We build end-of-line equipment and sell it from a catalogue to small packing firms, which now stack cartons by hand. We need a palletizing cobot arm with vacuum gripper, ready to run, at 300 a year.

1. Six axes, 10 kg payload with the gripper included, 1,300 mm reach.
2. Cartons from 250 x 200 to 360 x 280 mm in plan, up to 285 mm high and 8 kg.
3. Stack from a pallet deck at 150 mm up to 1.8 m, with carton centres up to 1.0 m from the arm's upright axis. Cartons must go down lengthwise or crosswise. Lowest to highest layer in 10 s.
4. A packer lays each carton down by hand, roughly in place. The arm must always find it in the same spot.
5. Floor space without pallet: 2.7 x 0.9 m. Mass at most 260 kg.
6. One 230 V socket, 1,700 W at most. Customers have no compressed air.
7. Packing halls are dusty: the arm is to be IP54.
8. When power fails, the hand may sink 40 mm at most. An emergency stop must not drop the carton, and both packer and programmer need a button.
9. The arm's wiring follows a full turn each way at every joint, 150° at the elbow.
10. A joint can be changed at the customer's without opening its gear or making up wires.
11. Tool face to ISO 9409-1-50-4-M6. The arm must also fit stands already in use: four M8 on a 170 mm circle, two 8 mm pins 134 mm apart, and a 40 mm cable hole in the middle. Site guards plug into an eight-pin M12 socket.

Our shop saws, laser-cuts, turns, mills, grinds, bends, welds and assembles. Suppliers forge, cast, stamp, extrude, mould, harden, coat and populate boards.

## Design

## What the stack asks of the arm

Shoulder to wrist measures 612 + 572 = 1,184 mm. The next wrist offset adds 116 mm, which makes the 1,300 mm reach. With the gripper pointing down, the wrist stands 92 + 119 = 211 mm above the carton's top.

The first layer puts the wrist at 150 + 285 + 211 = 646 mm. To pass a carton over neighbours at 1.8 m, it must rise to 2,296 mm. The cups sit 200 mm beside the flange, so a crosswise carton at 1.0 m needs the flange at √(1,000² + 200²) = 1,020 mm.

## Choices that set the layout

| Question | Taken | Rejected, and why |
|---|---|---|
| Stack height | Arm on a 1,200 mm lift; the flange reaches 1,214 mm at the top layer | Fixed stand at mid-height: the wrist works 825 mm above and below the shoulder, and the flange reaches only 979 mm |
| Lift drive | Ball screw, 10 mm lead, direct motor | Belt on a 40 mm pulley: 612 N x 0.02 m = 12 N m needs a reducer, and a broken belt drops the arm |
| Joints | One design in three sizes | The large size throughout: 3.7 kg more gear and motor in each wrist, 11 kg in all, more than the payload |
| Holding brake | Sprung pin between the arms of a star wheel | Friction brake: 260 N m / 101 = 2.6 N m needs about 160 N of spring force, which a coil must hold off all day; the pin's spring gives 0.6 N |
| Finding the carton | Cradle tilted 45° toward one corner | Tilted 30°: a carton slides home only below a friction of 0.29, against 0.41 |

The cabinets hang behind the column, so the floor frame stays 340 mm wide.

## Torque from cups to shoulder

All 10 kg is taken at the cups. Arm weight and motion are estimates, to be tested.

| Joint | Lever | Payload alone | With arm | In motion | Rated / peak |
|---|---|---|---|---|---|
| Shoulder | 1.56 m | 153 N m | 260 | 285 | 280 / 330 |
| Elbow | 0.95 m | 93 N m | 135 | 152 | 140 / 180 |
| Wrist 1 | 0.38 m | 37 N m | 43 | 52 | 49 / 56 |
| Wrist 2 | 0.29 m | 29 N m | 30 | – | 49 / 56 |
| Wrist 3 | 0.20 m | 20 N m | 21 | – | 49 / 56 |

The base uses the shoulder's module, with a weaker clutch. Rated torque is motor torque x 101 x 0.75, so 3.7 N m gives 280. At the elbow the gear limits it to 140. Crossed roller bearings inside the gears carry the tilting load.

The 108 x 3 mm upper tube is bored to a 2.7 mm wall at its ends. There 330 N m gives 14 MPa. Stiffness sets its diameter: the forearm's 86 mm tube would tilt twice as much.

## A brake that can slip

The star wheel has six arms, so a joint turns at most 60° / 101 = 0.6° before the pin catches. The wheel sits between two friction linings, so that a catch at speed slips instead of breaking the gear. In the shoulder, 2 x 0.4 x 306 N x 20 mm = 4.9 N m, or 495 N m at the output. That exceeds the 330 N m peak and stays below the gear's 841 N m emergency limit.

## Lift and column

About 62 kg moves, or 612 N. The motor needs 612 x 0.010 / (2π x 0.9) = 1.08 N m and gives 1.27. At 140 mm/s the stroke takes 8.6 s.

The rails are 60 mm apart and the blocks 235 mm. A 330 N m start of the base joint would load each block with 2.75 kN, and the overhang adds 1.1 kN. Size 15 blocks carry this, but a rail's M4 screw, tightened to 3 N m, has a preload of only 3 / (0.2 x 0.004) = 3.75 kN, and may have to take a block's load alone. The base lifts nothing, so the controller holds its drive to 180 N m, which makes 1.5 + 1.1 = 2.6 kN. In its clutch a flat spacer takes the place of one of the two disc springs. It slips at 247 N m, and with a friction of 0.5 at 309, which makes 2.6 + 1.1 = 3.7 kN. That is close to the preload, so the screws need a test.

Stretched out with 10 kg, the arm has an inertia of about 48 kg m² at the base, rotor included. The controller holds the base to 90°/s, from which 48 x 1.57 / 0.5 = 151 N m stop it in the 0.5 s before its pin rises. Its housing must be stamped BASE, which isn't in the model yet, for in the shoulder so weak a clutch would slip under the arm's 260 N m.

The ball screw hangs from a clamped bearing pair; its lower bearing floats as the column warms.

## Gripper and cradle

Four 75 mm cups cover 163 x 213 mm, inside the smallest carton. At only 0.3 bar of vacuum, over the 65 mm inside each lip, they hold 13,270 mm² x 0.03 = 398 N, against 98 N of payload. A 24 V pump replaces compressed air.

In the cradle a carton rests on a 90 mm wide spine and leans on two beams with stakes. The largest carton's centre lies 28 mm beside the spine's middle, inside its 45 mm half-width.

## Materials and processes at 300 a year

| Pieces | Material | Process, and what it asks |
|---|---|---|
| Joint housings, elbow counterpart | A356 | Sand-cast round one core, then machined; 300 to 900 of each size don't repay a die |
| Output flanges | 7075-T6 | Turned; keyholes milled |
| Bearing plates, arm tubes | 6061-T6 | Turned; seats bored |
| Motor shafts, brake pins | 42CrMo4 | Turned and ground; pins hardened |
| Caps | ABS | Injection-moulded, 2.5° draft |
| Column | 6063-T6 | Extruded, 600 m a year; rail seats milled in one clamping |
| Cradle | 6063-T6 | Slotted profile, sawn |
| Bracket, floor frame | S235 | Laser-cut or sawn, welded, powder-coated |
| Cabinets | DC01, 1.5 mm | Laser-cut, bent, welded |
| Gripper beam | 6061-T6 | Square tube, milled |

Gears, motors, bearings, rails, ball screw, pump, controller and lift drive are bought.

## Wires that twist, a hose that winds

A bundle runs through hollow shafts from board to board. Five AWG22 silicone wires a pole share 20 A as far as the elbow, so each carries 4 A; three a pole go on behind a 10 A fuse. In wrists 2 and 3 the bundle first goes a quarter turn round the motor, which gives it length to twist.

The 8 mm vacuum hose runs outside, under two cloth sleeves. A reserve loop in the bracket feeds the base and shoulder.

## Building and changing a joint

Each joint is built and tested alone: motor and gear from the front, brake, encoders and board from the rear. At each connection a keyhole flange passes over standing screws, turns 10° and is tightened with a spanner through the gap. Finished harnesses are threaded afterwards, since their plugs pass the tubes. Bands, caps, gripper, hose and sleeves follow. To change a joint, the fitter removes caps, bands and slide rings, unplugs it, takes out the alignment screws, loosens the flange screws and twists it off.

## Check against the brief

| Need | Verdict |
|---|---|
| 10 kg, 1,300 mm | Reach met: 1,184 + 116 = 1,300 mm. An 8 kg carton and the gripper's roughly 1.2 kg make 9.2 kg. The full 10 kg isn't shown yet: at rest, with the weight at the cups, the elbow's estimated 135 N m is only 4% under its rated 140, so the arm must be weighed and the torque measured. In motion, or with a tall carton tilted so that its centre lies further out, shoulder, elbow and wrist 1 go 2 to 9% over rated and stay under peak, so such poses are passed through, not held. Both at once have yet to be worked out |
| Carton sizes | Met by the gripper: cups cover 163 x 213 mm. Missed in the cradle: a 200 mm side ends short of its stake and leans only on the beam, and the centre of a 360 x 200 mm carton lies 57 mm beside the spine's middle, beyond its edge. Rests beside the spine must reach well past those 57 mm, and the stakes must move in until a 200 mm side meets them. Where they can stand so that the arm lifts every carton clear of them has to be worked out |
| Stack, 10 s | Met: 1,214 mm against 1,020; 8.6 s plus ramps |
| Same spot | Missed: cartons with friction above 0.41 must be laid close to the corner. Spine, rests, beams and stakes need a lining of slippery polyethylene, whose friction on cartons is to be measured |
| Floor space | Met: 2.37 x 0.76 m with a carton in the cradle |
| 260 kg | Met by estimate: 205 kg budgeted, about 233 kg when the pieces are added up; to be weighed |
| 230 V, 1,700 W | Met, 7.4 A. For seconds the arm's 48 V supply could give 30 A, or 1,440 W, which would exceed the limit if the lift drew its 400 W at the same time. Even with the lift at rest, the pump's 60 W and about a tenth lost in the supplies would make it (1,440 + 60) / 0.9 = 1,667 W, before fans and pendant. So the controller holds the arm to 20 A, or 960 W, at all times. With lift and pump that makes (960 + 400 + 60) / 0.9 = 1,578 W, and leaves 122 W for fans, pendant and charging the battery. There is more in hand, as the lift at full speed takes only 612 x 0.14 / 0.9 = 95 W at its screw |
| No compressed air | Met by the 24 V pump |
| IP54 arm | To be tested; lift and cabinets are unsealed |
| Sinking, 40 mm | To be tested from rest, missed on the way down: once the pins are free, three joints add up to about 30 mm. After a mains failure the pins stay back for 0.5 s, in which the motors must brake and hold the arm. What is left in the 48 V rail can't be relied on for that, so a battery in the controller feeds them. At 20 A they draw at most 960 W x 0.5 s = 480 J, or 0.13 of its 120 Wh. The controller must let the arm go down only as fast as its joints can brake it in that time, but the model still allows the shoulder 120°/s. Stretched out, the shoulder has 330 - 260 = 70 N m to spare, which stops about 48 kg m² from 70 x 0.5 / 48 = 0.73 rad/s, or 42°/s. Even from there the hand goes down 1.56 x 0.73 x 0.5 / 2 = 0.28 m while it brakes. So the arm must be lowered far more slowly, unless the buyer, who is still to be asked, counts only sinking from rest. A catch at speed, where the clutch slips, adds to the 30 mm |
| Emergency stop | Met: vacuum stays on; buttons on pendant and cradle. In a mains failure the same battery keeps the pump going, for 120 Wh x 0.9 / 60 W = 1.8 h when new, and a buzzer calls someone to take the carton off before the battery is flat. The holding time is to be tested |
| Full turns | To be tested on life. The hose bends on about 15 mm at the ends, tighter than plasticised PA of this size is made for, so it needs wider guides there or a more flexible hose |
| Joint change | Met: the joint twists off whole with its gear shut, and the bus harnesses unplug from its board |
| Interfaces | Met: four M6 on 50 mm at the tool; four 8.5 mm holes on 170 mm and pin holes 134 mm apart at the base, whose 30 mm socket fits the 40 mm hole; eight-pin M12 for guards |

Weak spots remain. The program must keep the shoulder off the column, swing the arm 65° aside before the lift goes down, and turn the gripper outward before wrist 1 goes all round. The controller enforces the last two itself, whatever a customer programs; a limit that keeps the shoulder off the column is still missing from the model, and must be set before release. The upper tube's shoulder end is 6061-T6, and its M6 washers bear on only 57 mm² beside the keyhole slots, so their tightening torque needs a trial.

The model that follows doesn't have the cradle's rests, lining and moved stakes yet, nor the BASE stamp, the limits on the shoulder's angle and lowering speed, and the change to the hose or its guides. They must be in before we release it.

design.py (build123d, millimetres) builds the pieces and their assembly, and ends with product, the parts list, where each made piece names the folder of its shop programs. Its other words: bodies: what moves as one, the first standing still; joins: how the copies of a body hold; joints: a tree, each at 0 in the pose drawn; after: joints that move first; stops: copies that meet at the end of a range; couples: gears, screws, belts and cables; followers: pushed along until they touch; springs: their two ends; order: each copy with the way it comes from, and how far; show: about six seconds of the product at work; stands: false if it is held, hung or bolted down; mounted: what a wall, door or bench holds; yearly: how many are made in a year; spec: the ratings, loads, sizes and flows of such a product; drives: what moves each axis; tools: tool points with their payload; unit: two parts of one bought reducer or screw; harnesses: wires and cables with their ends, holds and runs, cut to length. Part 1 of 5:

FILE: design.py
"""Six-axis collaborative arm (10 kg, 1300 mm) on a lift column, with a four-cup vacuum gripper and a squaring cradle."""

from collections import namedtuple
from functools import cache
from math import ceil, cos, degrees, atan2, hypot, acos, pi, radians, sin, tan

from build123d import *


BASE_Z = 1000
BASE_ANGLE, SHOULDER_ANGLE, ELBOW_ANGLE = -5, 31.2, -54.1
WRIST_1_ANGLE, WRIST_2_ANGLE, WRIST_3_ANGLE = 203, 91, 230.5

# Arm
UPPER_ARM, FOREARM = 612, 572.3
UPPER_TUBE_D, FOREARM_TUBE_D, TUBE_WALL, TUBE_LAP = 108, 86, 3, 22
LAP_WALL, PIN_D, PIN_L, TUBE_PIN_ANGLE = 2.7, 4, 8, {UPPER_TUBE_D: 60, FOREARM_TUBE_D: 145}  # the bored, bonded and pinned laps
BASE_H, BASE_D, BASE_PCD, BASE_LUG_W, BASE_LUG_H, BASE_FLOOR = 38, 190, 170, 30, 11, 3
BASE_SOCKET_D, BASE_EARTH_X = 25, 42
HEX_HEAD, CAPTIVE_WASHER = {3: 2, 4: 2.8, 6: 4}, {3: (6, 0.6), 4: (8, 0.8), 6: (12, 1.6)}  # ISO 10644 screws of the keyhole flanges
COUNTERPART_H = 62.1
TOOL_H, TOOL_PILOT_D, TOOL_RECESS_D, TOOL_PCD = 30.7, 63, 31.5, 50  # ISO 9409-1-50-4-M6
TOOL_LEDGE, TOOL_ROOM_R, TOOL_RELIEF_R, TOOL_BOARD_R, TOOL_SOCKET_Z, TOOL_THREAD_L, INSULATOR_T = -18.5, 33, 20, 32, -12.5, 8.6, 0.5
TOOL_BOARD_Z = TOOL_LEDGE + INSULATOR_T
TOOL_BOARD_SCREWS, TOOL_BUS_AT, TOOL_IO_AT = [(27, 0), (-27, 0)], (0, -22), (0, 11)
TOOL_NETS = "AI2", "AI3", "DI1", "DI0", "+24V", "DO1", "DO0", "GND"
BAND_STRETCH, SLEEVE_GRIP = 0.012, 0.04  # a band's bore is this share, and a sleeve's radius this much, under its seat
TWIST = 10  # keyhole travel
BAND_T, RING_H, BOARD_T = 1.3, 2, 1.6
GASKET_T, GASKET_GAP = 1.5, 1  # the cap seats on its pillars, and squeezes the foam by a third
CAP_DRAFT, CAP_POCKET = 2.5, 8
CAP_BEAD = [(-1, 0.8), (2.4, 0.6), (3.4, 0.3), (3.8, -0.1)]  # the rounded rim: height above its seat, and how far it stands out from the barrel
FIXED_SCREWS, OUTPUT_SCREWS = 12, 16  # the two bolt circles of the SHG gear units
CAM_PRESS = 0.035  # H7/r6: the wave generator's seat holds it against the gear's thrust both ways
STAR_T, STAR_ARMS, STAR_ARM_W, SOLENOID_FEET, SOLENOID_H, COIL_OHMS = 1.5, 6, 8, 10.5, 30, 240  # brake
GUIDE_PRESS, PIN_BORE_D, PIN_PLAY, PIN_FLOOR, PIN_VENT_D, PIN_COLLAR_Z, PIN_TOP, PIN_STROKE = 0.03, 7, 0.04, 1, 2.5, 0.2, 5.5, 2.4
CLUTCH_PLATE_T, LINING_T, LINING_W, PRESSURE_PLATE_T, NECK_FLAT, WELL_PLAY, LASER_PLAY = 1.5, 0.8, 4, 1, 0.7, 0.7, 0.12  # the brake's slip clutch
CABLE_TUBE_WALL, CABLE_BUSH_T, TAIL_BEARING_W, TAIL_PITCH, WAVE_ROOM, WAVE_T = 0.5, 1.4, 4, 0.5, 0.6, 0.4
BOARD_PILLAR, POWER_Y = 13, 5.5
NONIUS_DROP, NONIUS_T, NONIUS_LIP, CODE_DROP, POLE_PAIR = 1.3, 1.7, 0.4, 1.8, 4  # the encoder rings lie 0.4 and 0.6 under their readers
HEAVY_BUS, LIGHT_BUS, TOOL_BUS = 6.7, 5.4, 2.6  # across the bundles of 20, 10 and 1 A
BUS_AMPS = {HEAVY_BUS: 20, LIGHT_BUS: 10, TOOL_BUS: 1}
BUS_PINS = {HEAVY_BUS: ["+48V"] * 5 + ["GND"] * 5,  # Nano-Fit 2x5, 15 over its corners
            LIGHT_BUS: ["+48V"] * 3 + ["GND"] * 3,  # Nano-Fit 2x3, 10.7 over its corners
            TOOL_BUS: ["+48V", "GND", "BUS_A", "BUS_B"]}  # JST GH
SIGNAL_PINS = ["SAFE", "GND", "BUS_A", "BUS_B", "TOOL"]  # a JST GH of their own, in which SAFE's only neighbour is ground
WRIST_FEED = "+48V_WRISTS"  # behind the elbow's fuse
LOOPED, LOOP_CLIP_Y = ("wrist 2", "wrist 3"), 33.5  # their bus goes a quarter turn round the motor sleeve, which gives it the length to twist
BUS_LOOP = [(85, 10), (75, -3), (55, -11), (30, -11), (10, -5)]  # from the clip to the side port: angle, and height over the port's axis
SLEEVE_T, SLEEVE_SLACK, HOSE_D, FLAP_W, FLAP_L = 1, 9, 8, 24, 349
HOSE_BORE = 5  # the thick wall keeps the hose open where the joints wind it up
FUNNEL_SHANK, FUNNEL_BEND, FUNNEL_ANGLE, FUNNEL_WALL = 5, 22, 50, 0.8  # keeps the hose from kinking at the upper sleeve's mouth
UPPER_SLEEVE, FOREARM_SLEEVE = (79, 428, 120), (42, 392, 265)  # from, to, side on which the hose lies
PITCH = {3: 0.5, 4: 0.7, 5: 0.8, 6: 1, 8: 1.25, 10: 1.5, 12: 1.75}
CLEAR = {3: 3.4, 4: 4.5, 5: 5.5, 6: 6.6, 8: 9}


class Module:
    """One joint size. z runs along the joint's axis from the face that it is bolted to, x toward its side port."""

    def __init__(self, **sizes):
        self.__dict__.update(sizes)
        s = self
        s.port_r = s.r - 0.3
        s.room_r = s.r - s.wall
        s.cap_screw_r = s.room_r - 4
        s.seat_z = s.gear_l + s.plate_t
        s.front_z = s.gear_l + s.motor_seal[2] + 1
        s.stack_z = s.front_z + s.bearing_w + 0.5
        s.rear_z = s.stack_z + s.stack + s.winding + 1.5
        s.deck_z = s.rear_z + s.bearing_w + 6
        s.clutch_z = s.deck_z - CLUTCH_PLATE_T
        s.star_z = s.deck_z + LINING_T
        s.pressure_z = s.star_z + STAR_T + LINING_T
        s.discs_z = [s.pressure_z + PRESSURE_PLATE_T + k * s.disc.t for k in range(s.discs)]
        s.hub_z = s.discs_z[-1] + s.disc.fitted
        s.board_z = s.deck_z + BOARD_PILLAR
        s.encoder_z = s.board_z - 3.6
        s.tail_bearing_z = s.encoder_z - TAIL_BEARING_W
        s.pilot_d, s.pilot_z = s.tail_d + 0.5, s.deck_z + 1.5
        s.thread_z, s.nut_z, s.tail_z = s.pilot_z + 0.8, s.pilot_z + 1.1, s.tail_bearing_z - 0.3
        s.boss_z = -s.flange_t - s.output_seal[2] - 2
        s.tube_z, s.tube_bore = s.boss_z + CABLE_BUSH_T + 0.8, s.tube_d - 2 * CABLE_TUBE_WALL
        s.guide_l = s.deck_z - s.rear_z - PIN_FLOOR
        s.code_r = s.code_pairs * POLE_PAIR / (2 * pi)
        s.pin_r = s.star_r + 2
        s.shaft_bore = s.tube_d + 1.5
        s.nonius_z = s.board_z - NONIUS_DROP - NONIUS_T
        s.flat_x = s.board_r - 5
        s.clip_x = s.sleeve_r + 4.5
        s.notch_w = s.r / 3 + 1


# Disc springs for ball bearings: their force hardly changes about the fitted height
Disc = namedtuple("Disc", "d bore t free fitted")
WIDE_DISC, NARROW_DISC = Disc(46.5, 30.5, 0.6, 1.5, 0.85), Disc(31.7, 20.4, 0.4, 1.1, 0.65)  # 153 and 82 N

LARGE = Module(
    name="Large", r=75, wall=4, tee=89.3, port=89, blend=11, gap=8.5, skirt=5.5, rim=143, slope=18,
    crown=177, tilt=6, crown_r=10, cap_wall=2.5, cap_screws=5, band=11, cone=8,
    flange_r=72.5, flange_t=6, bolt=6, bolt_l=16, bolts=10, bolt_r=65, keyhole=12.4, port_bore=59, port_ring=22, lock_angle=276,
    gear=32, gear_d=142, gear_l=42, spline_d=110, spline_l=17, pitch_d=80, hat_t=3, gear_grams=2940,
    screw=5, fixed_r=66, fixed_l=40, out_r=50, out_l=40, plate_t=5, ledge_t=11,
    stator_d=100, stator_bore=66, stack=34, winding=6, sleeve_r=55, stator_grams=1080, rotor_grams=540, motor="3.7 N m",
    bearing="6806", shaft_d=30, bearing_d=42, bearing_w=7, motor_seal=(30, 37, 4), output_seal=(25, 32, 4), cam_d=28, tube_d=20,
    tail_bearing="6704", tail_bearing_d=27, tail_d=24, neck_d=30, lining_d=44, disc=WIDE_DISC, discs=2, pin="Long", guide_d=14,
    star_r=35, pillar_r=44, lead_r=43, lead_hole=11, board_r=56, code_pairs=32,
    pole=1.5, nonius_r=17, spanner_r=17, bus_x=28, signals_y=-8, bus_hole=16, bus={"tube": HEAVY_BUS, "port": HEAVY_BUS},
    torque=(280, 330), speed=120, motor_plug="Mega-Fit", motor_pins="UVW", motor_at=(-22, 32), motor_amps=15)
MEDIUM = Module(
    name="Medium", r=58.5, wall=4, tee=68, port=70, blend=9, gap=7.5, skirt=5, rim=103.5, slope=22,
    crown=136, tilt=5, crown_r=9, cap_wall=2.2, cap_screws=4, band=8, cone=6,
    flange_r=56.3, flange_t=5, bolt=4, bolt_l=12, bolts=10, bolt_r=51, keyhole=8.8, port_bore=46, port_ring=17, lock_angle=280,
    gear=25, gear_d=110, gear_l=34, spline_d=85, spline_l=14, pitch_d=63, hat_t=3, gear_grams=1310,
    screw=4, fixed_r=51, fixed_l=30, out_r=38.5, out_l=30, plate_t=4, ledge_t=8,
    stator_d=85, stator_bore=60, stack=22, winding=5, sleeve_r=47, stator_grams=530, rotor_grams=310, motor="2.05 N m",
    bearing="6805", shaft_d=25, bearing_d=37, bearing_w=7, motor_seal=(25, 32, 4), output_seal=(22, 28, 4), cam_d=24, tube_d=15,
    tail_bearing="6702", tail_bearing_d=21, tail_d=19, neck_d=30, lining_d=44, disc=WIDE_DISC, discs=1, pin="Long", guide_d=14,
    star_r=29, pillar_r=34, lead_r=35, lead_hole=11, board_r=46, code_pairs=32,
    pole=1.28, nonius_r=14.5, spanner_r=17, bus_x=24, signals_y=-7.5, bus_hole=12, bus={"tube": LIGHT_BUS, "port": HEAVY_BUS},
    torque=(140, 180), speed=180, motor_plug="VH", motor_pins="UUVVWW", motor_at=(-18, 24), motor_amps=12.5)
SMALL = Module(
    name="Small", r=45, wall=3.5, tee=61.5, port=54.2, blend=7, gap=6.5, skirt=4.5, rim=90, slope=21,
    crown=115, tilt=5, crown_r=8, cap_wall=2, cap_screws=3, band=5, cone=4,
    flange_r=43, flange_t=5, bolt=3, bolt_l=10, bolts=8, bolt_r=38.5, keyhole=7, port_bore=34.5, port_ring=14, lock_angle=270,
    gear=17, gear_d=80, gear_l=26.5, spline_d=60, spline_l=10, pitch_d=43, hat_t=2.5, gear_grams=570,
    screw=3, fixed_r=37, fixed_l=25, out_r=27, out_l=25, plate_t=3, ledge_t=7,
    stator_d=60, stator_bore=34, stack=18, winding=5, sleeve_r=34, stator_grams=270, rotor_grams=60, motor="0.65 N m",
    bearing="6704", shaft_d=20, bearing_d=27, bearing_w=4, motor_seal=(20, 26, 4), output_seal=(17, 23, 3), cam_d=19, tube_d=12,
    tail_bearing="6701", tail_bearing_d=18, tail_d=16, neck_d=20, lining_d=32, disc=NARROW_DISC, discs=1, pin="Short", guide_d=12,
    star_r=22.5, pillar_r=27, lead_r=26.5, lead_hole=8, board_r=38, code_pairs=27,
    pole=1.28, nonius_r=14.5, spanner_r=12.5, bus_x=22, signals_y=-4.8, bus_hole=12, bus={"tube": LIGHT_BUS, "port": LIGHT_BUS},
    torque=(49, 56), speed=180, motor_plug="VH", motor_pins="UVW", motor_at=(-14, 20), motor_amps=4)
# The gears bear 281, 140 and 51 N m on average, 433, 204 and 70 as repeated peaks, and 841, 369 and 143 in an emergency stop.
PILLAR_ANGLES = 30, 150, 210, 330

# Gripper: z from the tool face, x along the beam
ADAPTER_T, BEAM_W, BEAM_WALL, BEAM_CORNER, BEAM_FROM, BEAM_TO, BEAM_MITRE = 6, 60, 3, 1, -20, 222, 28
DOWEL_SLOT = 7, 6.02  # in the adapter: the spigot centres it, and the tool flange's dowel only clocks it
BEAM_Z = -ADAPTER_T - BEAM_W / 2
# A row of triangular windows: the first one's middle and the way it points, their pitch, count and width, base and tip from the wall's centre line, and where the row is cut off
Lattice = namedtuple("Lattice", "first way pitch count width base tip left right")
SIDE_LATTICE, TOP_LATTICE, LATTICE_R = Lattice(39, 1, 39, 5, 62, 24.5, 28, 0, 224), Lattice(81, -1, 37.5, 4, 63, 25, 19, 84, 192), 4
PEEPHOLE, PEEPHOLE_R, PEEPHOLES = (14, 10, 6), 1.6, [(3, 16, 1), (6, 6, -1), (-1, -4, 1)]  # length and the heights of its ends; middles, and the way each narrows
NOTCH_X, NOTCH_R = 199, 2  # the top wall ends here, and the side walls run on as two prongs
CARRIER_T, CARRIER_DISH, CARRIER_END_R, TROUGH, CARRIER_SLOT = 10, 4, 21, (28, 34), (44, 8)
CLAMP_BAR, BEAM_PIN_AT = (14, 50, 4), (TOOL_PCD / 2, 0)
CARRIER_Z = BEAM_Z - BEAM_W / 2 - CARRIER_T
CUPS_X, CUP_D, CUP_Z = 200, 75, -119
CUPS = [(CUPS_X + x, y) for y in (-69, 69) for x in (-44, 44)]
CARRIER_SCREWS = [(CUPS_X + x, y) for y in (-17, 17) for x in (-18, 18)]
HOLDER_BELOW, HOLDER_ABOVE = 17, 19
MANIFOLD_X, MANIFOLD_L, MANIFOLD_W, MANIFOLD_H, MANIFOLD_PORT_Z = 67, 38, 40, 24, -15
INLET_D, INLET_H, INLET_FLUTES = 25, 14, 24
INLET_THROAT = 5  # where the hose leaves the collet, and the flared mouth begins
INLET_X, OUTLETS_X = MANIFOLD_X, (64, 78)
MANIFOLD_SCREWS = [(INLET_X + x, y) for x in (-9, 9) for y in (-16, 16)]
CARTON, CARTON_X = (360, 280, 285), 195

# Lift
LIFT_DOWN, LIFT_UP, LIFT_LEAD = 500, 700, 10
SILL_W, SILL_H, SILL_X, SILL_FROM, SILL_TO, FLOOR_W = 80, 40, 130, -1020, 1000, 320
SILL_WALL, ANCHOR_INSET = 3, 30
PAD_W, PAD_L, PAD_T, PAD_X, PAD_SCREWS = 50, 240, 20, 125, (-100, 100)
FOOT_Z, FOOT_L, COLUMN_FOOT_T, CRADLE_FOOT_T = SILL_H + PAD_T, 320, 20, 12
FLOOR_Z, LEG_Z = FOOT_Z + COLUMN_FOOT_T, FOOT_Z + CRADLE_FOOT_T
COLUMN_W, COLUMN_FRONT, COLUMN_TOP, COLUMN_PORTS = 150, 515, 2100, [(x, y) for x in (-60, 60) for y in (-55, 55)]
COLUMN_Y, COLUMN_BACK = COLUMN_FRONT + COLUMN_W / 2, COLUMN_FRONT + COLUMN_W
SEAT_Y, DATUM_H = COLUMN_FRONT - 1, 2  # the milled seats of the rails, and the rib between them that they butt on
GUARD_X, GUARD_T, GUARD_DEPTH, GUARD_FOOT, GUARD_SCREW_X, GUARD_L, GUARD_MID = 52, 4, 81, 20, 64, 1842, 1003
COVER_X, COVER_DEPTH, COVER_T, COVER_SCREWS, COVER_SCREW_Z, SLOT_W = 28, 25, 1.5, (-16, 16), 8, 8
SWITCH_Y, SWITCHES_Z = -45, (292, 1812)
GUARD_SCREWS = [1052 + 262 * k for k in range(-3, 4)]
RAIL_X, RAIL_W, RAIL_FROM, RAIL_L, RAIL_PITCH, BLOCK_H, BLOCK_HOLES = 30, 15, 270, 1560, 60, 28, 13  # size 15 profile rail
DATUM_X = RAIL_X - RAIL_W / 2
RAIL_SCREWS = [RAIL_PITCH * (k + 0.5) for k in range(RAIL_L // RAIL_PITCH)]
CARRIAGE_W, CARRIAGE_FRONT, CARRIAGE_PLATE, CARRIAGE_FROM, CARRIAGE_TO, BLOCKS_Z = 100, 416, 16, 783, 1120, (815, 1050)
SCREW_Y, BUFFERS, BUFFER_H = 460, [(-39, 16), (39, 16)], 25
PILLOW_H, PILLOW_NOSE, PILLOW_WING, PILLOW_BOLT_X = 30, 24, 50, 38
LIFT_BEARING, BEARING_FLOOR, BEARING_CAP_T = (15, 35, 11), 8.1, 4  # the upper pair stands 0.1 out of its pocket, so the cap clamps it
SPACER_BORE, SPACER_D, SPACER_L, SPACER_LAP = 15.1, 21, 5, 2  # the screw's thread starts this far inside the spacer
BEARING_CAP_SCREWS = [(x, y) for x in (-17, 17) for y in (-17, 17)]
LOWER_PILLOW_Z = CARRIAGE_FROM - LIFT_DOWN - BUFFER_H
UPPER_PILLOW_Z = CARRIAGE_TO + LIFT_UP + BUFFER_H
MOTOR_PLATE_Z, MOTOR_PLATE_T, MOTOR_PLATE_FRONT = UPPER_PILLOW_Z + 80, 20, -36
COUPLING_Z, KEY_L = UPPER_PILLOW_Z + 46, 14
Key = namedtuple("Key", "z r size seat")  # DIN 6885 A: its middle in the coupling, the shaft's radius, its width and its depth in the shaft
SCREW_KEY, MOTOR_KEY = KEYS = Key(10, 6, 4, 2.5), Key(32, 7, 5, 3)
NUT_SCREWS = [(x, y) for x in (-19, 19) for y in (-13, 13)]
BRACKET_BACK, BRACKET_TOP_T, BRACKET_SHEET, BELLY_Z, BELLY_SLOPE = CARRIAGE_FRONT - 10, 10, 3, 921, 18
RIB_T, BELLY_FRAME_T, BELLY_COVER_T, HOSE_SLOT, HOSE_SLOT_Y = 6, 4, 2, (84, 24), 150
BRACKET_SIDE, SIDE_SCREW = [(-75, BRACKET_BACK), (-100, -42), (-42, -100), (0, -100)], (14, 947)
BRACKET_SCREWS = [*[(x, z) for x in (-22, 22) for z in (850, 890)], *[(x, 1014) for x in (-40, -14, 14, 40)]]
BELLY_SCREWS = [(x, y) for x in (-50, 50) for y in (-35, 100, 235)]
CONDUIT_D, CONDUIT_AT, CONDUIT_FIXED = 36, (5, 0, 942), (125, 490, 980)

# Enclosures: left, right, depth, bottom, top; the vent's distance from the front, height and size
# Inside: from and to of the electrics, and y and z of their terminal rail, which faces the door
Enclosure = namedtuple("Enclosure", "name left right depth bottom top vent finish module rail")
CONTROL_BOX = Enclosure("Control box", -250, 225, 250, 1037, 1350, (110, 1268, 146), "#555c63 paint", (1227, 1330), (800, 1227))
LIFT_CABINET = Enclosure("Lift cabinet", -194, 236, 360, 414, 954, (185, 860, 116), "#b4bcc4 paint", (450, 720), (850, 690))
BOX_T, BOX_CORNER, EARTH_INSET = 1.5, 22, 70
ANGLE_Z, ANGLE_L, ANGLE_LEG, ANGLE_HOLE, ANGLE_SCREWS = 693, 260, 40, 24, (-116, 116)
ANGLE_T, ANGLE_R = 4, 12
GENERATOR_AT, GENERATOR = (-91, 744), (102, 128, 165)
GENERATOR_SIDE = GENERATOR_AT[0] + GENERATOR[0] / 2
CHASSIS_FEET, TERMINAL_H, COLUMN_EARTH, EARTH_POST_L = 15, 30, (0, 800), 25
BATTERY_X, BATTERY_DEPTH = (-180, 30), 57  # two rows of cells, in front of the controller's supplies
HINGE_OUT, HINGE_BACK, HINGE_L, HINGE_PIN, HANDLE_SPAN = 6, 14, 30, 18, 100
PENDANT, PENDANT_AT, HOLDER_T, HOLDER_SCREWS = (330, 50, 230), (55, 640), 3, [(-70, 90), (70, 90)]
MAINS_PLUG_AT, MAINS_PLUG_L = (-260, 1100, 18.5), 60
PENDANT_CABLE_D, CABLE_HOOK_Z, CABLE_HOOK_H = 7.8, 280, 10  # the pendant's cable reaches the cradle; parked, it hangs in a hook above the holder
CONTACTOR, CONTACTORS_AT, CONTACTOR_FOOT = (45, 95, 77), [(-22, 1110), (38, 1110)], 4
CONTACTOR_SCREWS, CONTACTOR_THREAD_L = [(-17.5, -30), (17.5, 30)], 8
GUARD_SOCKET_AT, GUARD_SOCKET_D, GUARD_SOCKET_L = (-150, 870), 16, 10  # in the control box's floor
TIE_MOUNTS = [(550, 1850), (550, 1470), (550, 1120), (560, 450), (560, 740), (600, 1650), (600, 1130),
              (592, 200), (592, 520), (592, 900)]  # on the column's right side
DECK_TIES, LEG_TIES = [(100, y) for y in (-520, -100, 320)], (540, 200)  # for the cable of the cradle's stop button

# Cradle of 45 mm slotted profile; its origin is the low inner corner
GRID, SLOT_LIP, TIE_T, PEG_D = 45, 6, 8, 10.38
CRADLE_AT, CRADLE_TILT = (47, -1091, 432), 45
SIDE_BEAM_L, END_BEAM_L, STAKE_L, STAKES = 515, 510, 305, [(-228, -GRID / 2), (GRID / 2, 238)]
SPINE_FROM, SPINE_L, LEGS_Y = 46, 600, (-907, -695)
STOP_BOX, STOP_BOX_AT, STOP_BOX_SCREWS, STOP_BOX_FOOT = (40, 90, 40), 550, (-37, 37), 5  # along the spine, 0.8 m above the floor
WEDGE_L, WEDGE_W, WEDGE_T, WEDGE_SCREW, CONNECTOR_L, CONNECTOR_SCREW = 95, 39, 6, 82, 32, 20


# ---------------------------------------------------------------- features

UP, DOWN = (0, 0, 1), (0, 0, -1)
STANDING = (Align.CENTER, Align.CENTER, Align.MIN)
FLIP = Rot(180, 0, 0)

# kind: "drill", "ream", "bore" (H7, by boring head), "flat" (flat floor), "tap" (blind) or "thread" (tapped through)
Bore = namedtuple("Bore", "at along d depth kind pitch", defaults=("drill", None))
Leg = namedtuple("Leg", "start way length turn")


def polar(r, angle, *z):
    return (r * cos(radians(angle)), r * sin(radians(angle)), *z)


def spaced(count, first=None):
    """Angles of a bolt circle; it straddles the x axis unless the first is given."""
    return [(180 / count if first is None else first) + 360 * k / count for k in range(count)]


def chamfered(corners):
    """An outline whose corners (a, b, size) are broken by that size."""
    points = []
    for k, corner in enumerate(corners):
        here = Vector(corner[:2])
        sides = [Vector(corners[(k + step) % len(corners)][:2]) - here for step in (-1, 1)]
        spots = [here + side.normalized() * corner[2] for side in sides] if len(corner) > 2 else [here]
        points += [(round(p.X, 4), round(p.Y, 4)) for p in spots]
    return points


def outline(corners):
    """A face whose corners (x, y, radius) are rounded."""
    with BuildSketch() as sketch:
        with BuildLine():
            Polyline([c[:2] for c in corners], close=True)
        make_face()
        for corner in corners:
            if len(corner) > 2:
                fillet(sketch.vertices().sort_by_distance((*corner[:2], 0))[0], corner[2])
    return sketch.sketch


def turned(profile):
    """The body of an (r, z) profile about the z axis."""
    with BuildPart() as body:
        with BuildSketch(Plane.XZ):
            add(outline(chamfered(profile)))
        revolve(axis=Axis.Z)
    return body.part


def ring(bore, outside, z0, z1):
    return turned([(bore / 2, z0), (outside / 2, z0), (outside / 2, z1), (bore / 2, z1)])


def prism(sketch, z0, z1, plane=Plane.XY):
    with BuildPart() as body:
        with BuildSketch(plane.offset(z0)):
            add(sketch)
        extrude(amount=z1 - z0)
    return body.part


def block(x0, x1, y0, y1, z0, z1, radius=0):
    round_off = (radius,) if radius else ()
    return prism(outline([(x, y, *round_off) for x, y in ((x0, y0), (x1, y0), (x1, y1), (x0, y1))]), z0, z1)


def hexagon(flats, z0, z1):
    return prism(outline([polar(flats / 3 ** 0.5, a) for a in spaced(6, 0)]), z0, z1)


def joined(*bodies, less=(), holes=()):
    """Bodies added to each other, less others, then drilled."""
    with BuildPart() as body:
        add(bodies)
        if less:
            add(less, mode=Mode.SUBTRACT)
        drill(holes)
    return body.part


def tap_drill(hole):
    """Size and depth of the drilling under a thread or a reamer."""
    if hole.kind == "ream":
        return hole.d - 0.2, hole.depth + 1
    pitch = hole.pitch or PITCH[hole.d]
    return round(hole.d - pitch + 0.001, 1), hole.depth + 1.6 * pitch


@cache
def hole_body(d, depth, kind, pitch):
    profile = [(0, 0), (d / 2, 0), (d / 2, depth)]
    if kind == "tap":
        core, deep = tap_drill(Bore(None, None, d, depth, kind, pitch))
        profile += [(core / 2, depth), (core / 2, deep)]
    return turned([*profile, (0, profile[-1][1])])


def drill(holes):
    """Takes the holes out of the part that is being built."""
    if holes:
        add([facing(h.at, h.along) * hole_body(*h[2:]) for h in holes], mode=Mode.SUBTRACT)


def facing(at, way):
    return Plane(origin=at, z_dir=way).location


def sloped(z, angle):
    """The plane through the axis at z that rises toward +x."""
    return Plane((0, 0, z), (cos(radians(angle)), 0, sin(radians(angle))), (-sin(radians(angle)), 0, cos(radians(angle))))


def legs(path, t):
    """The straight legs of a sheet whose outside follows path, turning left; the inner radius is one thickness."""
    points = [Vector(p) for p in path]
    ways = [(b - a).normalized() for a, b in zip(points, points[1:])]
    turns = [0, *(a.get_angle(b) for a, b in zip(ways, ways[1:])), 0]
    back = [2 * t * tan(radians(turn / 2)) for turn in turns]
    return [Leg(points[k] + way * back[k], way, (points[k + 1] - points[k]).length - back[k] - back[k + 1], turns[k + 1]) for k, way in enumerate(ways)]


def folded(path, t, lows, top, holes=(), corner=0):
    """A sheet with upright bends; lows: its lower edge at each point of the path; corner: the radius of its four corners."""
    with BuildPart() as sheet:
        for leg, z0, z1 in zip(legs(path, t), lows, lows[1:]):
            inward = Vector(UP).cross(leg.way)
            with BuildSketch(Plane(leg.start, leg.way, -inward)):
                Polygon((0, z0), (leg.length, z1), (leg.length, top), (0, top), align=None)
            extrude(amount=-t)
            if leg.turn:
                end = leg.start + leg.way * leg.length
                with BuildSketch(Plane(end, inward, leg.way)):
                    Polygon((0, z1), (t, z1), (t, top), (0, top), align=None)
                revolve(axis=Axis(end + inward * 2 * t, UP), revolution_arc=leg.turn)
        if corner:
            fillet([sheet.edges().sort_by_distance((*path[k], z)).filter_by(lambda e: e.length < t + 0.01)[0] for k in (0, -1) for z in (lows[k], top)], corner)
        drill(holes)
    return sheet.part


def pierced(sketch, holes):
    """A flat outline with round holes (x, y, d)."""
    with BuildSketch() as flat:
        add(sketch)
        for x, y, d in holes:
            with Locations((x, y)):
                Circle(d / 2, mode=Mode.SUBTRACT)
    return flat.sketch


# ---------------------------------------------------------------- housings and caps

def port_plane(tee):
    return Plane((0, 0, tee), (0, 0, 1), (1, 0, 0))


def port(s, tee=None):
    """The face of the side port; z points out of it."""
    return Pos(s.port, 0, tee or s.tee) * Rot(0, 90, 0)


def seat_recess(s):
    """The pilot that takes a keyhole flange, 0.05 clear a side."""
    r = s.flange_r + 0.05
    return [(r, -s.flange_t), (r, -0.4), (r + 0.4, 0)]


def seat_holes(s, place=Location()):
    way = -place.z_axis.direction
    depth = s.bolt_l - s.flange_t + 1.6 * PITCH[s.bolt]
    return [Bore((place * Pos(polar(s.bolt_r, a, -s.flange_t))).position, way, s.bolt, depth, "tap") for a in spaced(s.bolts)]


def lock_place(s, r):
    """Where the alignment screw's axis is r from the joint's; z points outward."""
    return facing(polar(r, s.lock_angle, -s.flange_t / 2), polar(1, s.lock_angle, 0))


def lock_hole(s, place=Location()):
    """The alignment screw's shank stands in the pilot's wall and its thread in the flange, which then can't twist back."""
    mouth = place * lock_place(s, s.r)
    return Bore(mouth.position, -mouth.z_axis.direction, 3.1, s.r - s.flange_r + 0.2)


def lock_thread(s):
    mouth = lock_place(s, s.flange_r)
    return Bore(mouth.position, -mouth.z_axis.direction, 3, 5.2, "tap")


def cap_screws(s):
    """For each cap screw: its angle, the floor of its pocket, its pillar's length and the boss's top."""
    rows = []
    for angle in spaced(s.cap_screws):
        x = polar(s.cap_screw_r, angle)[0]
        floor = round(s.crown + x * tan(radians(s.tilt)) - CAP_POCKET)
        length = 5 * ceil((floor - s.cap_wall - s.rim - x * tan(radians(s.slope)) + 3.5) / 5)
        rows.append((angle, floor, length, floor - s.cap_wall - length))
    return rows


@cache
def tee_skin(s, tee, z0, more=0):
    """Barrel and side port with their blend, before the slanted rim is cut."""
    with BuildPart() as skin:
        with Locations((0, 0, z0)):
            Cylinder(s.r, 2 * s.tee + 40, align=STANDING, rotation=(0, 0, 180))
        with BuildSketch(port_plane(tee)):
            Circle(s.port_r)
        extrude(amount=s.port + more)
        fillet([e for e in skin.edges() if e.geom_type not in (GeomType.LINE, GeomType.CIRCLE)], s.blend)
    return skin.part


def cap_bosses(s, drop=0, stock=0):
    lug = outline([(s.cap_screw_r - 4, -4, 3.5), (s.r - 1, -4), (s.r - 1, 4), (s.cap_screw_r - 4, 4, 3.5)])
    return [Rot(0, 0, a) * prism(lug, top - drop - 11, top - drop + 1 + stock) for a, _, _, top in cap_screws(s)]


def cap_boss_holes(s, drop=0):
    spots = [polar(s.cap_screw_r, a, top - drop) for a, _, _, top in cap_screws(s)]
    return [hole for x, y, z in spots for hole in (Bore((x, y, z + 2), DOWN, 6, 2, "flat"), Bore((x, y, z), DOWN, 3, 6, "tap"))]


def housing_room(s, stock=0, more=0):
    """The cored room under the cap, round the motor sleeve and through the port."""
    ledge = s.seat_z + s.ledge_t
    with BuildPart() as room:
        with BuildSketch(port_plane(s.tee)):
            Circle(s.room_r - 1)
        extrude(amount=s.port - s.port_ring)
        split(bisect_by=Plane.XY.offset(ledge + 3))
        with BuildSketch(port_plane(s.tee)):
            Circle(s.port_bore)
        extrude(amount=s.port + more)
        add(Rot(0, 0, 180) * ring(0, 2 * s.r, 0, ledge), mode=Mode.SUBTRACT)
        add(Rot(0, 0, 180) * ring(0, 2 * s.room_r, ledge, s.crown + 25))
        add([ring(0, 2 * s.sleeve_r, 0, s.deck_z), ring(0, 2 * s.sleeve_r - 4, 1, s.deck_z + stock)], mode=Mode.SUBTRACT)
        add(cap_bosses(s), mode=Mode.SUBTRACT)
    return room.part


def housing_bores(s):
    """Radius and end of the gear seat, stator seat, winding room, bearing seat, shaft hole and the clutch plate's well."""
    return [(s.gear_d / 2 + 0.01, s.seat_z), (s.stator_d / 2 + 0.02, s.stack_z + s.stack), (s.stator_d / 2 - 0.8, s.rear_z),
            (s.bearing_d / 2, s.rear_z + s.bearing_w + WAVE_ROOM), (s.bearing_d / 2 - 1.5, s.clutch_z - WELL_PLAY), (s.lining_d / 2 + WELL_PLAY, s.deck_z)]


def solenoid_screws(s):
    return [(x, -s.pin_r - 1) for x in (-SOLENOID_FEET, SOLENOID_FEET)]


def housing_holes(s):
    deck = s.deck_z - s.rear_z
    return [*seat_holes(s, port(s)), *cap_boss_holes(s),
            *[Bore(polar(s.fixed_r, a, s.seat_z), UP, s.screw, s.ledge_t, "thread") for a in spaced(FIXED_SCREWS, 0)],
            *[Bore(polar(s.pillar_r, a, s.deck_z), DOWN, 3, deck, "thread") for a in PILLAR_ANGLES],
            *[Bore((*p, s.deck_z), DOWN, 3, 6.8, "tap") for p in solenoid_screws(s)],
            Bore((0, -s.pin_r, s.deck_z), DOWN, s.guide_d, s.guide_l, "bore"), Bore((0, -s.pin_r, s.deck_z), DOWN, PIN_VENT_D, deck),
            Bore((0, s.lead_r, s.deck_z), DOWN, s.lead_hole, deck, "flat")]


def make_housing(s):
    steps, z = [(0, s.skirt)], s.skirt
    for k, (r, floor) in enumerate(housing_bores(s)):
        steps += [*([(r + 0.4, z), (r, z + 0.4)] if k in (0, 1, 3) else [(r, z)]), (r, floor)]
        z = floor
    with BuildPart() as housing:
        add(tee_skin(s, s.tee, -20))
        split(bisect_by=sloped(s.rim, s.slope), keep=Keep.BOTTOM)
        split(bisect_by=Plane.XY.offset(s.skirt))
        add(housing_room(s), mode=Mode.SUBTRACT)
        add(turned([*steps, (0, z)]), mode=Mode.SUBTRACT)
        add(ring(2 * (s.r - BAND_T), 2 * s.r + 10, 0, s.gap), mode=Mode.SUBTRACT)
        add(port(s) * turned([(0, -s.flange_t), *seat_recess(s), (0, 0)]), mode=Mode.SUBTRACT)
        drill([*housing_holes(s), lock_hole(s, port(s))])
    return housing.part


def counterpart_room(more=0):
    """The elbow counterpart is hollow between its two screw rings."""
    s, drop = MEDIUM, MEDIUM.tee - COUNTERPART_H
    with BuildPart() as room:
        with BuildSketch(port_plane(COUNTERPART_H)):
            Circle(s.room_r - 1)
        extrude(amount=s.port - s.port_ring)
        split(bisect_by=Plane.XY.offset(s.port_ring + 3))
        with BuildSketch(port_plane(COUNTERPART_H)):
            Circle(s.port_bore)
        extrude(amount=s.port + more)
        split(bisect_by=Plane.XY.offset(s.port_ring))
        add(Rot(0, 0, 180) * ring(0, 2 * s.room_r, s.port_ring, s.crown + 25))
        add(ring(0, 2 * s.port_bore, -more, s.port_ring))
        add(cap_bosses(s, drop), mode=Mode.SUBTRACT)
    return room.part


COUNTERPART_SEATS = port(MEDIUM, COUNTERPART_H), FLIP * Rot(0, 0, 180 / MEDIUM.bolts)


def counterpart_holes():
    s = MEDIUM
    return [*[hole for seat in COUNTERPART_SEATS for hole in seat_holes(s, seat)], *cap_boss_holes(s, s.tee - COUNTERPART_H)]


def make_elbow_counterpart():
    s = MEDIUM
    recess = turned([(0, -s.flange_t), *seat_recess(s), (0, 0)])
    with BuildPart() as counterpart:
        add(tee_skin(s, COUNTERPART_H, -20))
        split(bisect_by=sloped(s.rim - s.tee + COUNTERPART_H, s.slope), keep=Keep.BOTTOM)
        split(bisect_by=Plane.XY)
        add(counterpart_room(), mode=Mode.SUBTRACT)
        add([port(s, COUNTERPART_H) * recess, FLIP * recess], mode=Mode.SUBTRACT)
        drill([*counterpart_holes(), *[lock_hole(s, seat) for seat in COUNTERPART_SEATS]])
    return counterpart.part


def cap_seat(s):
    return sloped(s.rim, s.slope).offset(GASKET_GAP)


def cap_body(s, wall=0):
    """The cap's dome with its screw pockets; with a wall, the room under it."""
    low = s.rim - s.r * tan(radians(s.slope)) - 2
    r = s.r - 0.2 - wall
    with BuildPart() as dome:
        with Locations((0, 0, low)):
            Cone(r, r - 90 * tan(radians(CAP_DRAFT)), 90, align=STANDING)
        split(bisect_by=sloped(s.crown, s.tilt).offset(-wall), keep=Keep.BOTTOM)
        fillet(dome.faces().sort_by(Axis.Z)[-1].edges(), s.crown_r - wall)
        for angle, floor, _, _ in cap_screws(s):
            with BuildSketch(Plane.XY.offset(floor - wall).rotated((0, 0, angle))):
                with Locations((s.cap_screw_r + 10, 0)):
                    SlotCenterToCenter(20, 6.6 + 1.6 * wall)
            extrude(amount=20, taper=-2, mode=Mode.SUBTRACT)
    return dome.part


@cache
def cap_outside(s):
    seat, stretch = cap_seat(s), 1 / cos(radians(s.slope))
    with BuildPart() as cap:
        for rise, out in CAP_BEAD:
            with BuildSketch(sloped(s.rim + GASKET_GAP + rise, s.slope)):
                Ellipse((s.r + out) * stretch, s.r + out)
        loft(ruled=True)
        add(cap_body(s))
        split(bisect_by=seat)
    return cap.part


def cap_pins(s):
    return [Pos(polar(s.cap_screw_r, a, floor)) * ring(0, 3.4, -s.cap_wall, 0) for a, floor, _, _ in cap_screws(s)]


def make_cap(s):
    with BuildPart() as cap:
        add(cap_outside(s))
        add(cap_body(s, s.cap_wall), mode=Mode.SUBTRACT)
        add(cap_pins(s), mode=Mode.SUBTRACT)
    return cap.part


def gasket_outline(s):
    stretch = 1 / cos(radians(s.slope))
    with BuildSketch() as flat:
        Ellipse((s.r + 0.3) * stretch, s.r + 0.3)
        Ellipse((s.r - 3.2) * stretch, s.r - 3.2, mode=Mode.SUBTRACT)
    return flat.sketch


def make_cap_gasket(s):
    return prism(gasket_outline(s), 0, GASKET_T)


def slide_ring_profile(s):
    inside, skirt = s.flange_r - 0.5, s.r - BAND_T
    return [(inside, 0.1), (s.r, 0.1), (s.r, RING_H), (skirt, RING_H), (skirt, s.skirt - 0.1), (inside, s.skirt - 0.1)]


def make_slide_ring(s):
    """Split, so that it can be sprung into the gap once the screws are tight."""
    return joined(turned(slide_ring_profile(s)), less=[block(0, s.r, -0.75, 0.75, 0, s.gap)])


def band_bore(s):
    return round(2 * (s.r - BAND_T) * (1 - BAND_STRETCH), 1)


def make_joint_band(s):
    return ring(band_bore(s), 2 * s.r, RING_H, s.gap)


def make_tube_band(s):
    return ring(band_bore(s), 2 * s.r, 0, s.band)


# ---------------------------------------------------------------- inside a joint

def keyholes(s):
    """The screw heads pass the round ends; a twist to the slots' ends clocks the flange."""
    with BuildSketch() as slots:
        for angle in spaced(s.bolts):
            with BuildLine(mode=Mode.PRIVATE) as track:
                CenterArc((0, 0), s.bolt_r, angle - TWIST, TWIST)
            SlotArc(track.edge(), 1.1 * s.bolt + 0.1)
            with Locations(polar(s.bolt_r, angle - TWIST)):
                Circle(s.keyhole / 2)
    return slots.sketch


def output_flange_profile(s):
    tube, seal, pilot, hub = s.tube_d / 2, s.output_seal[1] / 2, s.spline_d / 2 + 0.02, s.boss_z
    floor, bore = -s.output_seal[2], s.tube_bore / 2
    return [(bore, hub + CABLE_BUSH_T, 0.3), (tube + 2, hub + CABLE_BUSH_T), (tube + 2, hub, 0.3), (seal + 2, hub, 0.5), (seal + 2, -s.flange_t),
            (s.flange_r, -s.flange_t, 0.4), (s.flange_r, 0), (pilot + 2.5, 0), (pilot + 2.5, 2), (pilot, 2, 0.4), (pilot, 0),
            (seal, 0, 0.4), (seal, floor), (tube, floor, 0.3), (tube, s.tube_z), (bore, s.tube_z)]


def output_flange_holes(s):
    return [Bore(polar(s.out_r, a, -s.flange_t), UP, CLEAR[s.screw], s.flange_t) for a in spaced(OUTPUT_SCREWS, 0)]


def make_output_flange(s):
    with BuildPart() as flange:
        add(turned(output_flange_profile(s)))
        add(prism(keyholes(s), -s.flange_t, 0), mode=Mode.SUBTRACT)
        drill([*output_flange_holes(s), lock_thread(s)])
    return flange.part


def tube_journal(s):
    """Diameter, from and to of the cable tube's ground outside: bonded in the output flange, and a sliding fit in the tail bearing."""
    return s.tube_d - 0.02, s.tube_z, s.nonius_z + NONIUS_T - NONIUS_LIP


def cable_tube_profile(s, outside=None):
    """Thin-walled, so that the bus plugs pass it."""
    d, z0, z1 = tube_journal(s)
    r, bore = (outside or d) / 2, s.tube_bore / 2
    return [(bore, z0), (r, z0, 0.2 + r - d / 2), (r, z1, 0.2 + r - d / 2), (bore, z1)]


def make_cable_tube(s):
    return turned(cable_tube_profile(s))


def make_cable_bush(s):
    """Keeps the twisting bus wires off the mouth of the output flange."""
    bore, r = s.tube_bore / 2, s.tube_d / 2 + 1.97
    return turned([(bore, 0, 0.6), (r, 0), (r, CABLE_BUSH_T), (bore, CABLE_BUSH_T)])


def shaft_seats(s):
    """Diameter, from and to of the ground seats: the output seal's, the wave generator's, the front seal's and bearing's, the rear bearing's (k5) and the hub's pilot."""
    return [(s.output_seal[0], 0.4 - s.output_seal[2], 1), (s.cam_d + CAM_PRESS, 1, s.spline_l - 1),
            (s.shaft_d + 0.01, s.spline_l - 1, s.front_z + s.bearing_w), (s.shaft_d + 0.01, s.rear_z, s.clutch_z), (s.pilot_d - 0.02, s.clutch_z, s.pilot_z)]


def motor_shaft_profile(s, stock=0):
    """The rotor stops on the collar, level with the stator. With stock: as turned, before the seats are ground."""
    (nose_d, start, _), (cam_d, _, _), (seat_d, _, shoulder), _, (pilot_d, _, _) = shaft_seats(s)
    nose, cam, seat, pilot = ((d + stock) / 2 for d in (nose_d, cam_d, seat_d, pilot_d))
    bore, rotor, tail, collar = s.shaft_bore / 2, (s.shaft_d + 2.97) / 2, s.tail_d / 2, s.stack_z + s.stack
    return [(bore, start), (nose, start, 0.4), (nose, 1), (cam, 1, 0.3), (cam, s.spline_l - 1), (seat, s.spline_l - 1, 0.25), (seat, shoulder),
            (rotor, shoulder, 0.3), (rotor, collar), (rotor + 1, collar), (rotor + 1, collar + s.winding), (rotor, collar + s.winding),
            (rotor, s.rear_z, 0.3), (seat, s.rear_z), (seat, s.clutch_z, 0.3), (pilot, s.clutch_z), (pilot, s.pilot_z + tail - pilot), (tail, s.pilot_z),
            (tail, s.tail_z, 0.3), (bore, s.tail_z)]


def shaft_flat(s):
    """Distance from the axis of the flat that drives the wave generator."""
    return s.cam_d / 2 - 0.8


def make_motor_shaft(s):
    with BuildPart() as shaft:
        add(turned(motor_shaft_profile(s)))
        add(block(shaft_flat(s), s.shaft_d, -10, 10, 0, s.spline_l - 1), mode=Mode.SUBTRACT)
    return shaft.part

def bearing_plate_profile(s):
    """Plate and gear share one bore, H6/h5 and gauged, 0.02 clear. The bearing's outer ring slides in, and is bonded."""
    rim, seat, seal, top = s.gear_d / 2, s.bearing_d / 2 + 0.01, s.motor_seal[1] / 2, s.front_z + s.bearing_w
    return [(seal, s.gear_l, 0.4), (rim, s.gear_l, 0.3), (rim, s.seat_z, 0.5), (seat + 3, s.seat_z), (seat + 3, top, 0.4), (seat, top, 0.4),
            (seat, s.front_z), (seal - 1, s.front_z), (seal - 1, s.front_z - 1), (seal, s.front_z - 1)]


def bearing_plate_holes(s):
    return [Bore(polar(s.fixed_r, a, s.seat_z), DOWN, CLEAR[s.screw], s.plate_t) for a in spaced(FIXED_SCREWS, 0)]


def make_bearing_plate(s):
    return joined(turned(bearing_plate_profile(s)), holes=bearing_plate_holes(s))


def star_outline(s):
    with BuildSketch() as star:
        Circle(s.star_r - 4)
        with PolarLocations(s.star_r / 2, STAR_ARMS):
            Rectangle(s.star_r + 2, STAR_ARM_W)
        Circle(s.star_r, mode=Mode.INTERSECT)
        fillet([v for v in star.vertices() if hypot(v.X, v.Y) < s.star_r - 3], 1.5)
        Circle(s.neck_d / 2 + LASER_PLAY, mode=Mode.SUBTRACT)
    return star.sketch


def make_star_wheel(s):
    return prism(star_outline(s), 0, STAR_T)


def clutch_plate_outline(s):
    with BuildSketch() as plate:
        Circle(s.lining_d / 2)
        Circle(s.pilot_d / 2 + LASER_PLAY, mode=Mode.SUBTRACT)
    return plate.sketch


def make_clutch_plate(s):
    return prism(clutch_plate_outline(s), 0, CLUTCH_PLATE_T)


def neck_flat(s):
    """Distance from the axis of the hub's two flats, which drive the pressure plate."""
    return s.neck_d / 2 - NECK_FLAT


def pressure_plate_outline(s):
    with BuildSketch() as bore:
        Circle(s.neck_d / 2 + LASER_PLAY)
        Rectangle(2 * (neck_flat(s) + LASER_PLAY), s.lining_d, mode=Mode.INTERSECT)
    with BuildSketch() as plate:
        Circle(ceil(s.disc.d + 0.5) / 2)
        add(bore.sketch, mode=Mode.SUBTRACT)
    return plate.sketch


def make_pressure_plate(s):
    return prism(pressure_plate_outline(s), 0, PRESSURE_PLATE_T)


def make_friction_lining(s):
    """One on each side of the star wheel. At a friction of 0.4 the three sizes slip at 495, 250 and 93 N m at the joint, and the base at 247.

    From 0.3 to 0.5 that stays above what the rated load asks, and under what the gears bear.
    """
    return ring(s.lining_d - 2 * LINING_W, s.lining_d, 0, LINING_T)


def make_disc_spring(disc):
    """At its fitted height; its outer edge bears on the pressure plate."""
    r1, r0 = disc.d / 2, disc.bore / 2
    return turned([(r1 - 0.4, 0), (r1, 0), (r1, disc.t), (r0 + 0.4, disc.fitted), (r0, disc.fitted), (r0, disc.fitted - disc.t)])


def make_clutch_spacer(disc):
    """Takes the place of one of the base's two disc springs, which halves the torque of its clutch."""
    return ring(disc.bore, disc.d, 0, disc.t)


def encoder_radii(s):
    """Inner and outer radius of the output's nonius magnet ring, then of the motor's magnet ring."""
    middle = round(2 * s.code_r) / 2
    return s.tube_d / 2, s.nonius_r, middle - 1.5, middle + 1.5


def encoder_hub_profile(s, bore=None):
    """A ring nut, centred on the shaft's pilot and secured with threadlocker; it holds the cable tube's bearing.

    Its neck is screwed hard onto the clutch plate, so the neck's length alone sets the springs' height and the reader's gap.
    """
    nut, neck, bearing, top = (bore or s.tail_d) / 2, s.neck_d / 2, s.tail_bearing_d / 2 + 0.01, s.encoder_z - 0.5
    _, _, spigot, rim = encoder_radii(s)
    return [(s.pilot_d / 2, s.deck_z, 0.3), (neck, s.deck_z, 0.3), (neck, s.hub_z), (rim, s.hub_z), (rim, top, 0.3), (spigot - 0.02, top), (spigot - 0.02, s.encoder_z),
            (bearing, s.encoder_z, 0.3), (bearing, s.tail_bearing_z), (nut, s.tail_bearing_z), (nut, s.nut_z), (s.pilot_d / 2, s.nut_z)]


def spanner_holes(s):
    return [Bore((0, side * s.spanner_r, s.hub_z), UP, 2.5, s.encoder_z - s.hub_z) for side in (-1, 1)]


def make_encoder_hub(s):
    flats = [Rot(0, 0, a) * block(neck_flat(s), s.neck_d, -10, 10, s.deck_z, s.hub_z) for a in (0, 180)]
    return joined(turned(encoder_hub_profile(s)), less=flats, holes=spanner_holes(s))


# The pin is drawn held down by its solenoid. Without power its spring lifts the collar between the star wheel's arms.
BRAKE_SPRING = dict(wire=0.25, outer=4.2, active_coils=5, free_length=10, fitted_length=4.5)


def pin_guide_profile(s, stock=0):
    """Hardened, and pressed down to its pocket's floor, just under the deck; it spreads a blow of the star wheel over the casting."""
    bore, r = (PIN_BORE_D - stock) / 2, (s.guide_d + GUIDE_PRESS + stock) / 2
    return [(bore, -s.guide_l), (r, -s.guide_l, 0.4 + stock / 2), (r, -0.1), (bore, -0.1, 0.2 + stock / 2)]


def make_pin_guide(s):
    return turned(pin_guide_profile(s))


def brake_pin_profile(s, stock=0):
    r, seat, edge = (PIN_BORE_D - PIN_PLAY + stock) / 2, BRAKE_SPRING["fitted_length"] - s.guide_l, 0.3 + stock / 2
    return [(0, seat), (2.5, seat), (2.5, -s.guide_l), (r, -s.guide_l, edge), (r, PIN_COLLAR_Z, edge), (1.5, PIN_COLLAR_Z), (1.5, PIN_TOP, 0.3), (0, PIN_TOP)]


def make_brake_pin(s):
    return turned(brake_pin_profile(s))


def make_brake_spring():
    return ring(BRAKE_SPRING["outer"] - 2 * BRAKE_SPRING["wire"], BRAKE_SPRING["outer"], 0, BRAKE_SPRING["fitted_length"])


def make_brake_solenoid():
    foot = SOLENOID_FEET + 3.2
    return joined(block(-5.8, 5.8, -5, 5, 5, SOLENOID_H, 1), block(-5.8, 5.8, -5, 1.2, 0, 5), block(-foot, foot, -4.5, 1.2, 0, 2),
                  less=[ring(0, 7.6, 0, PIN_COLLAR_Z + PIN_STROKE), ring(0, 3.6, 0, 9), ring(0, 5.6, 9, SOLENOID_H - 1.5), ring(0, 3.1, 9, SOLENOID_H)],
                  holes=[Bore((x, -1, 2), DOWN, 3.2, 2) for x in (-SOLENOID_FEET, SOLENOID_FEET)])


def make_brake_plunger():
    """Its end stands out of the solenoid, so that a finger can free the brake."""
    return joined(ring(0, 3, PIN_TOP, SOLENOID_H + 1), ring(0, 5.5, 9.3, SOLENOID_H - 4.5))


def make_circular_spline(s):
    holes = [Bore(polar(s.out_r, a, 0), UP, CLEAR[s.screw], s.spline_l) for a in spaced(OUTPUT_SCREWS, 0)]
    return joined(turned([(s.pitch_d / 2 + 0.1, 0), (s.spline_d / 2, 0, 0.5), (s.spline_d / 2, s.spline_l), (s.pitch_d / 2 + 0.1, s.spline_l)]), holes=holes)


def raceway(s, r):
    """The crossed rollers' track, as a vee from radius r."""
    middle, half = (s.spline_l + s.gear_l - s.hat_t) / 2, s.screw
    return [(r, middle - half), (r + half, middle), (r, middle + half)]


def make_roller_inner_ring(s):
    r, top = s.spline_d / 2, s.gear_l - s.hat_t - 1
    holes = [Bore(polar(s.out_r, a, s.spline_l), UP, s.screw, top - s.spline_l) for a in spaced(OUTPUT_SCREWS, 0)]
    return joined(turned([(s.pitch_d / 2 + 1.5, s.spline_l), (r, s.spline_l), *raceway(s, r), (r, top), (s.pitch_d / 2 + 1.5, top)]), holes=holes)


def fixed_holes(s):
    return [Bore(polar(s.fixed_r, a, 0), UP, CLEAR[s.screw], s.gear_l) for a in spaced(FIXED_SCREWS, 0)]


def make_roller_outer_ring(s):
    r, low, top = s.spline_d / 2 + 0.05, s.spline_l + 1, s.gear_l - s.hat_t
    return joined(turned([(r, low), *raceway(s, r), (r, top), (s.gear_d / 2, top), (s.gear_d / 2, low, 0.4)]), holes=fixed_holes(s))


def make_flexspline(s):
    r, brim, top = s.pitch_d / 2, s.spline_d / 2 + 1, s.gear_l
    return joined(turned([(r - 0.6, 1), (r, 1), (r, top - 1.2), (brim, top - 1.2), (brim, top - s.hat_t), (s.gear_d / 2, top - s.hat_t), (s.gear_d / 2, top, 0.4),
                          (brim, top), (brim, top - 0.6), (r - 0.6, top - 0.6)]), holes=fixed_holes(s))


def make_wave_generator(s):
    bore = joined(ring(0, s.cam_d, 0, s.spline_l), less=[block(shaft_flat(s) + 0.02, s.cam_d, -10, 10, 0, s.spline_l)])
    return joined(ring(0, s.pitch_d - 1.3, 1, s.spline_l - 1), less=[bore])


def make_stator(s):
    bore, outside, z0, z1 = s.stator_bore / 2, s.stator_d / 2, s.stack_z, s.stack_z + s.stack
    low, high = z0 - s.winding, z1 + s.winding
    return turned([(bore, z0), (bore + 1.5, z0), (bore + 1.5, low, 1), (outside - 1.5, low, 1), (outside - 1.5, z0), (outside, z0),
                   (outside, z1), (outside - 1.5, z1), (outside - 1.5, high, 1), (bore + 1.5, high, 1), (bore + 1.5, z1), (bore, z1)])


def make_rotor(s):
    return ring(s.shaft_d + 3, s.stator_bore - 1, s.stack_z, s.stack_z + s.stack)


def make_inner_ring(bore, outside, width):
    """A ball bearing's inner ring with its row of balls."""
    r0, r1, wall = bore / 2, outside / 2, (outside - bore) * 0.16
    return turned([(r0, 0, 0.3), (r0 + wall, 0), (r0 + wall, 0.3 * width), (r1 - wall / 2, 0.5 * width), (r0 + wall, 0.7 * width), (r0 + wall, width), (r0, width, 0.3)])


def make_outer_ring(bore, outside, width):
    r1, wall = outside / 2, (outside - bore) * 0.16
    return turned([(r1 - wall, 0), (r1, 0, 0.3), (r1, width, 0.3), (r1 - wall, width), (r1 - wall, 0.565 * width), (r1 - wall / 2 + 0.03, 0.5 * width), (r1 - wall, 0.435 * width)])


def make_lip_seal(shaft, outside, width):
    r0, r1 = shaft / 2, outside / 2
    return turned([(r1, 0), (r1, width), (r0 + 0.6, width), (r0, width / 2), (r0, width / 3), (r0 + 0.8, width / 3), (r0 + 1.3, width - 1), (r1 - 1, width - 1), (r1 - 1, 0)])


def make_motor_seal(s):
    return make_lip_seal(*s.motor_seal)


def make_output_seal(s):
    return make_lip_seal(*s.output_seal)


def make_preload_spring(s):
    """It lies flat after 0.2, and so backs the front bearing against the wave generator's thrust."""
    r, height, t = s.bearing_d / 2 - 0.14, WAVE_ROOM, WAVE_T
    with BuildPart() as washer:
        with BuildSketch(Plane.XZ):
            with BuildLine():
                low, high = ThreePointArc((-r, -0.2), (0, height - t), (r, -0.2)), ThreePointArc((-r, t - 0.2), (0, height), (r, t - 0.2))
                Line(low @ 0, high @ 0)
                Line(low @ 1, high @ 1)
            make_face()
        extrude(amount=r, both=True)
        add(ring(s.bearing_d - 3, s.bearing_d - 0.3, -1, height + 1), mode=Mode.INTERSECT)
    return washer.part


def make_output_encoder_ring(s):
    """Its lip stops on the end of the cable tube, and covers the tube's edge."""
    (seat, rim, *_), end, top = encoder_radii(s), tube_journal(s)[2], s.nonius_z + NONIUS_T
    return turned([(seat, s.nonius_z), (rim, s.nonius_z), (rim, top), (s.tube_bore / 2, top, 0.3), (s.tube_bore / 2, end), (seat, end)])


def make_motor_encoder_ring(s):
    return ring(*(2 * r for r in encoder_radii(s)[2:]), s.encoder_z - 0.5, s.board_z - CODE_DROP)


def board_outline(s):
    """Round, with a flat for the bus wires and notches for the motor leads, the solenoid and the cap's pillars."""
    with BuildSketch() as flat:
        Circle(s.board_r)
        with Locations((s.flat_x + 9, 0)):
            Rectangle(18, 2 * s.board_r, mode=Mode.SUBTRACT)
        with Locations((0, s.lead_r + 12)):
            RectangleRounded(s.notch_w, 31, 2, mode=Mode.SUBTRACT)
        with Locations((0, -s.pin_r - 9)):
            RectangleRounded(14, 30, 1.5, mode=Mode.SUBTRACT)
        if s.cap_screw_r - 4 < s.board_r:
            with PolarLocations(s.cap_screw_r + 5, s.cap_screws, 180 / s.cap_screws):
                SlotCenterToCenter(10, 10, mode=Mode.SUBTRACT)
        Circle(s.bus_hole / 2, mode=Mode.SUBTRACT)
    return flat.sketch


def sockets(s):
    """The middles of the board's upright sockets; their rows run along y."""
    return {"tube": (-s.bus_x, POWER_Y), "port": (s.bus_x, POWER_Y), "motor": s.motor_at, "brake": (-16, -s.pin_r),
            "tube signals": (-s.bus_x, s.signals_y), "port signals": (s.bus_x, s.signals_y)}


def make_drive_board(s):
    pegs = [(s.motor_at[0] - 2.3, s.motor_at[1] + y, 3) for y in (-8, 8) if s.motor_plug == "Mega-Fit"]
    return prism(pierced(board_outline(s), [*[polar(s.pillar_r, a, 3.2) for a in PILLAR_ANGLES], *pegs]), 0, BOARD_T)
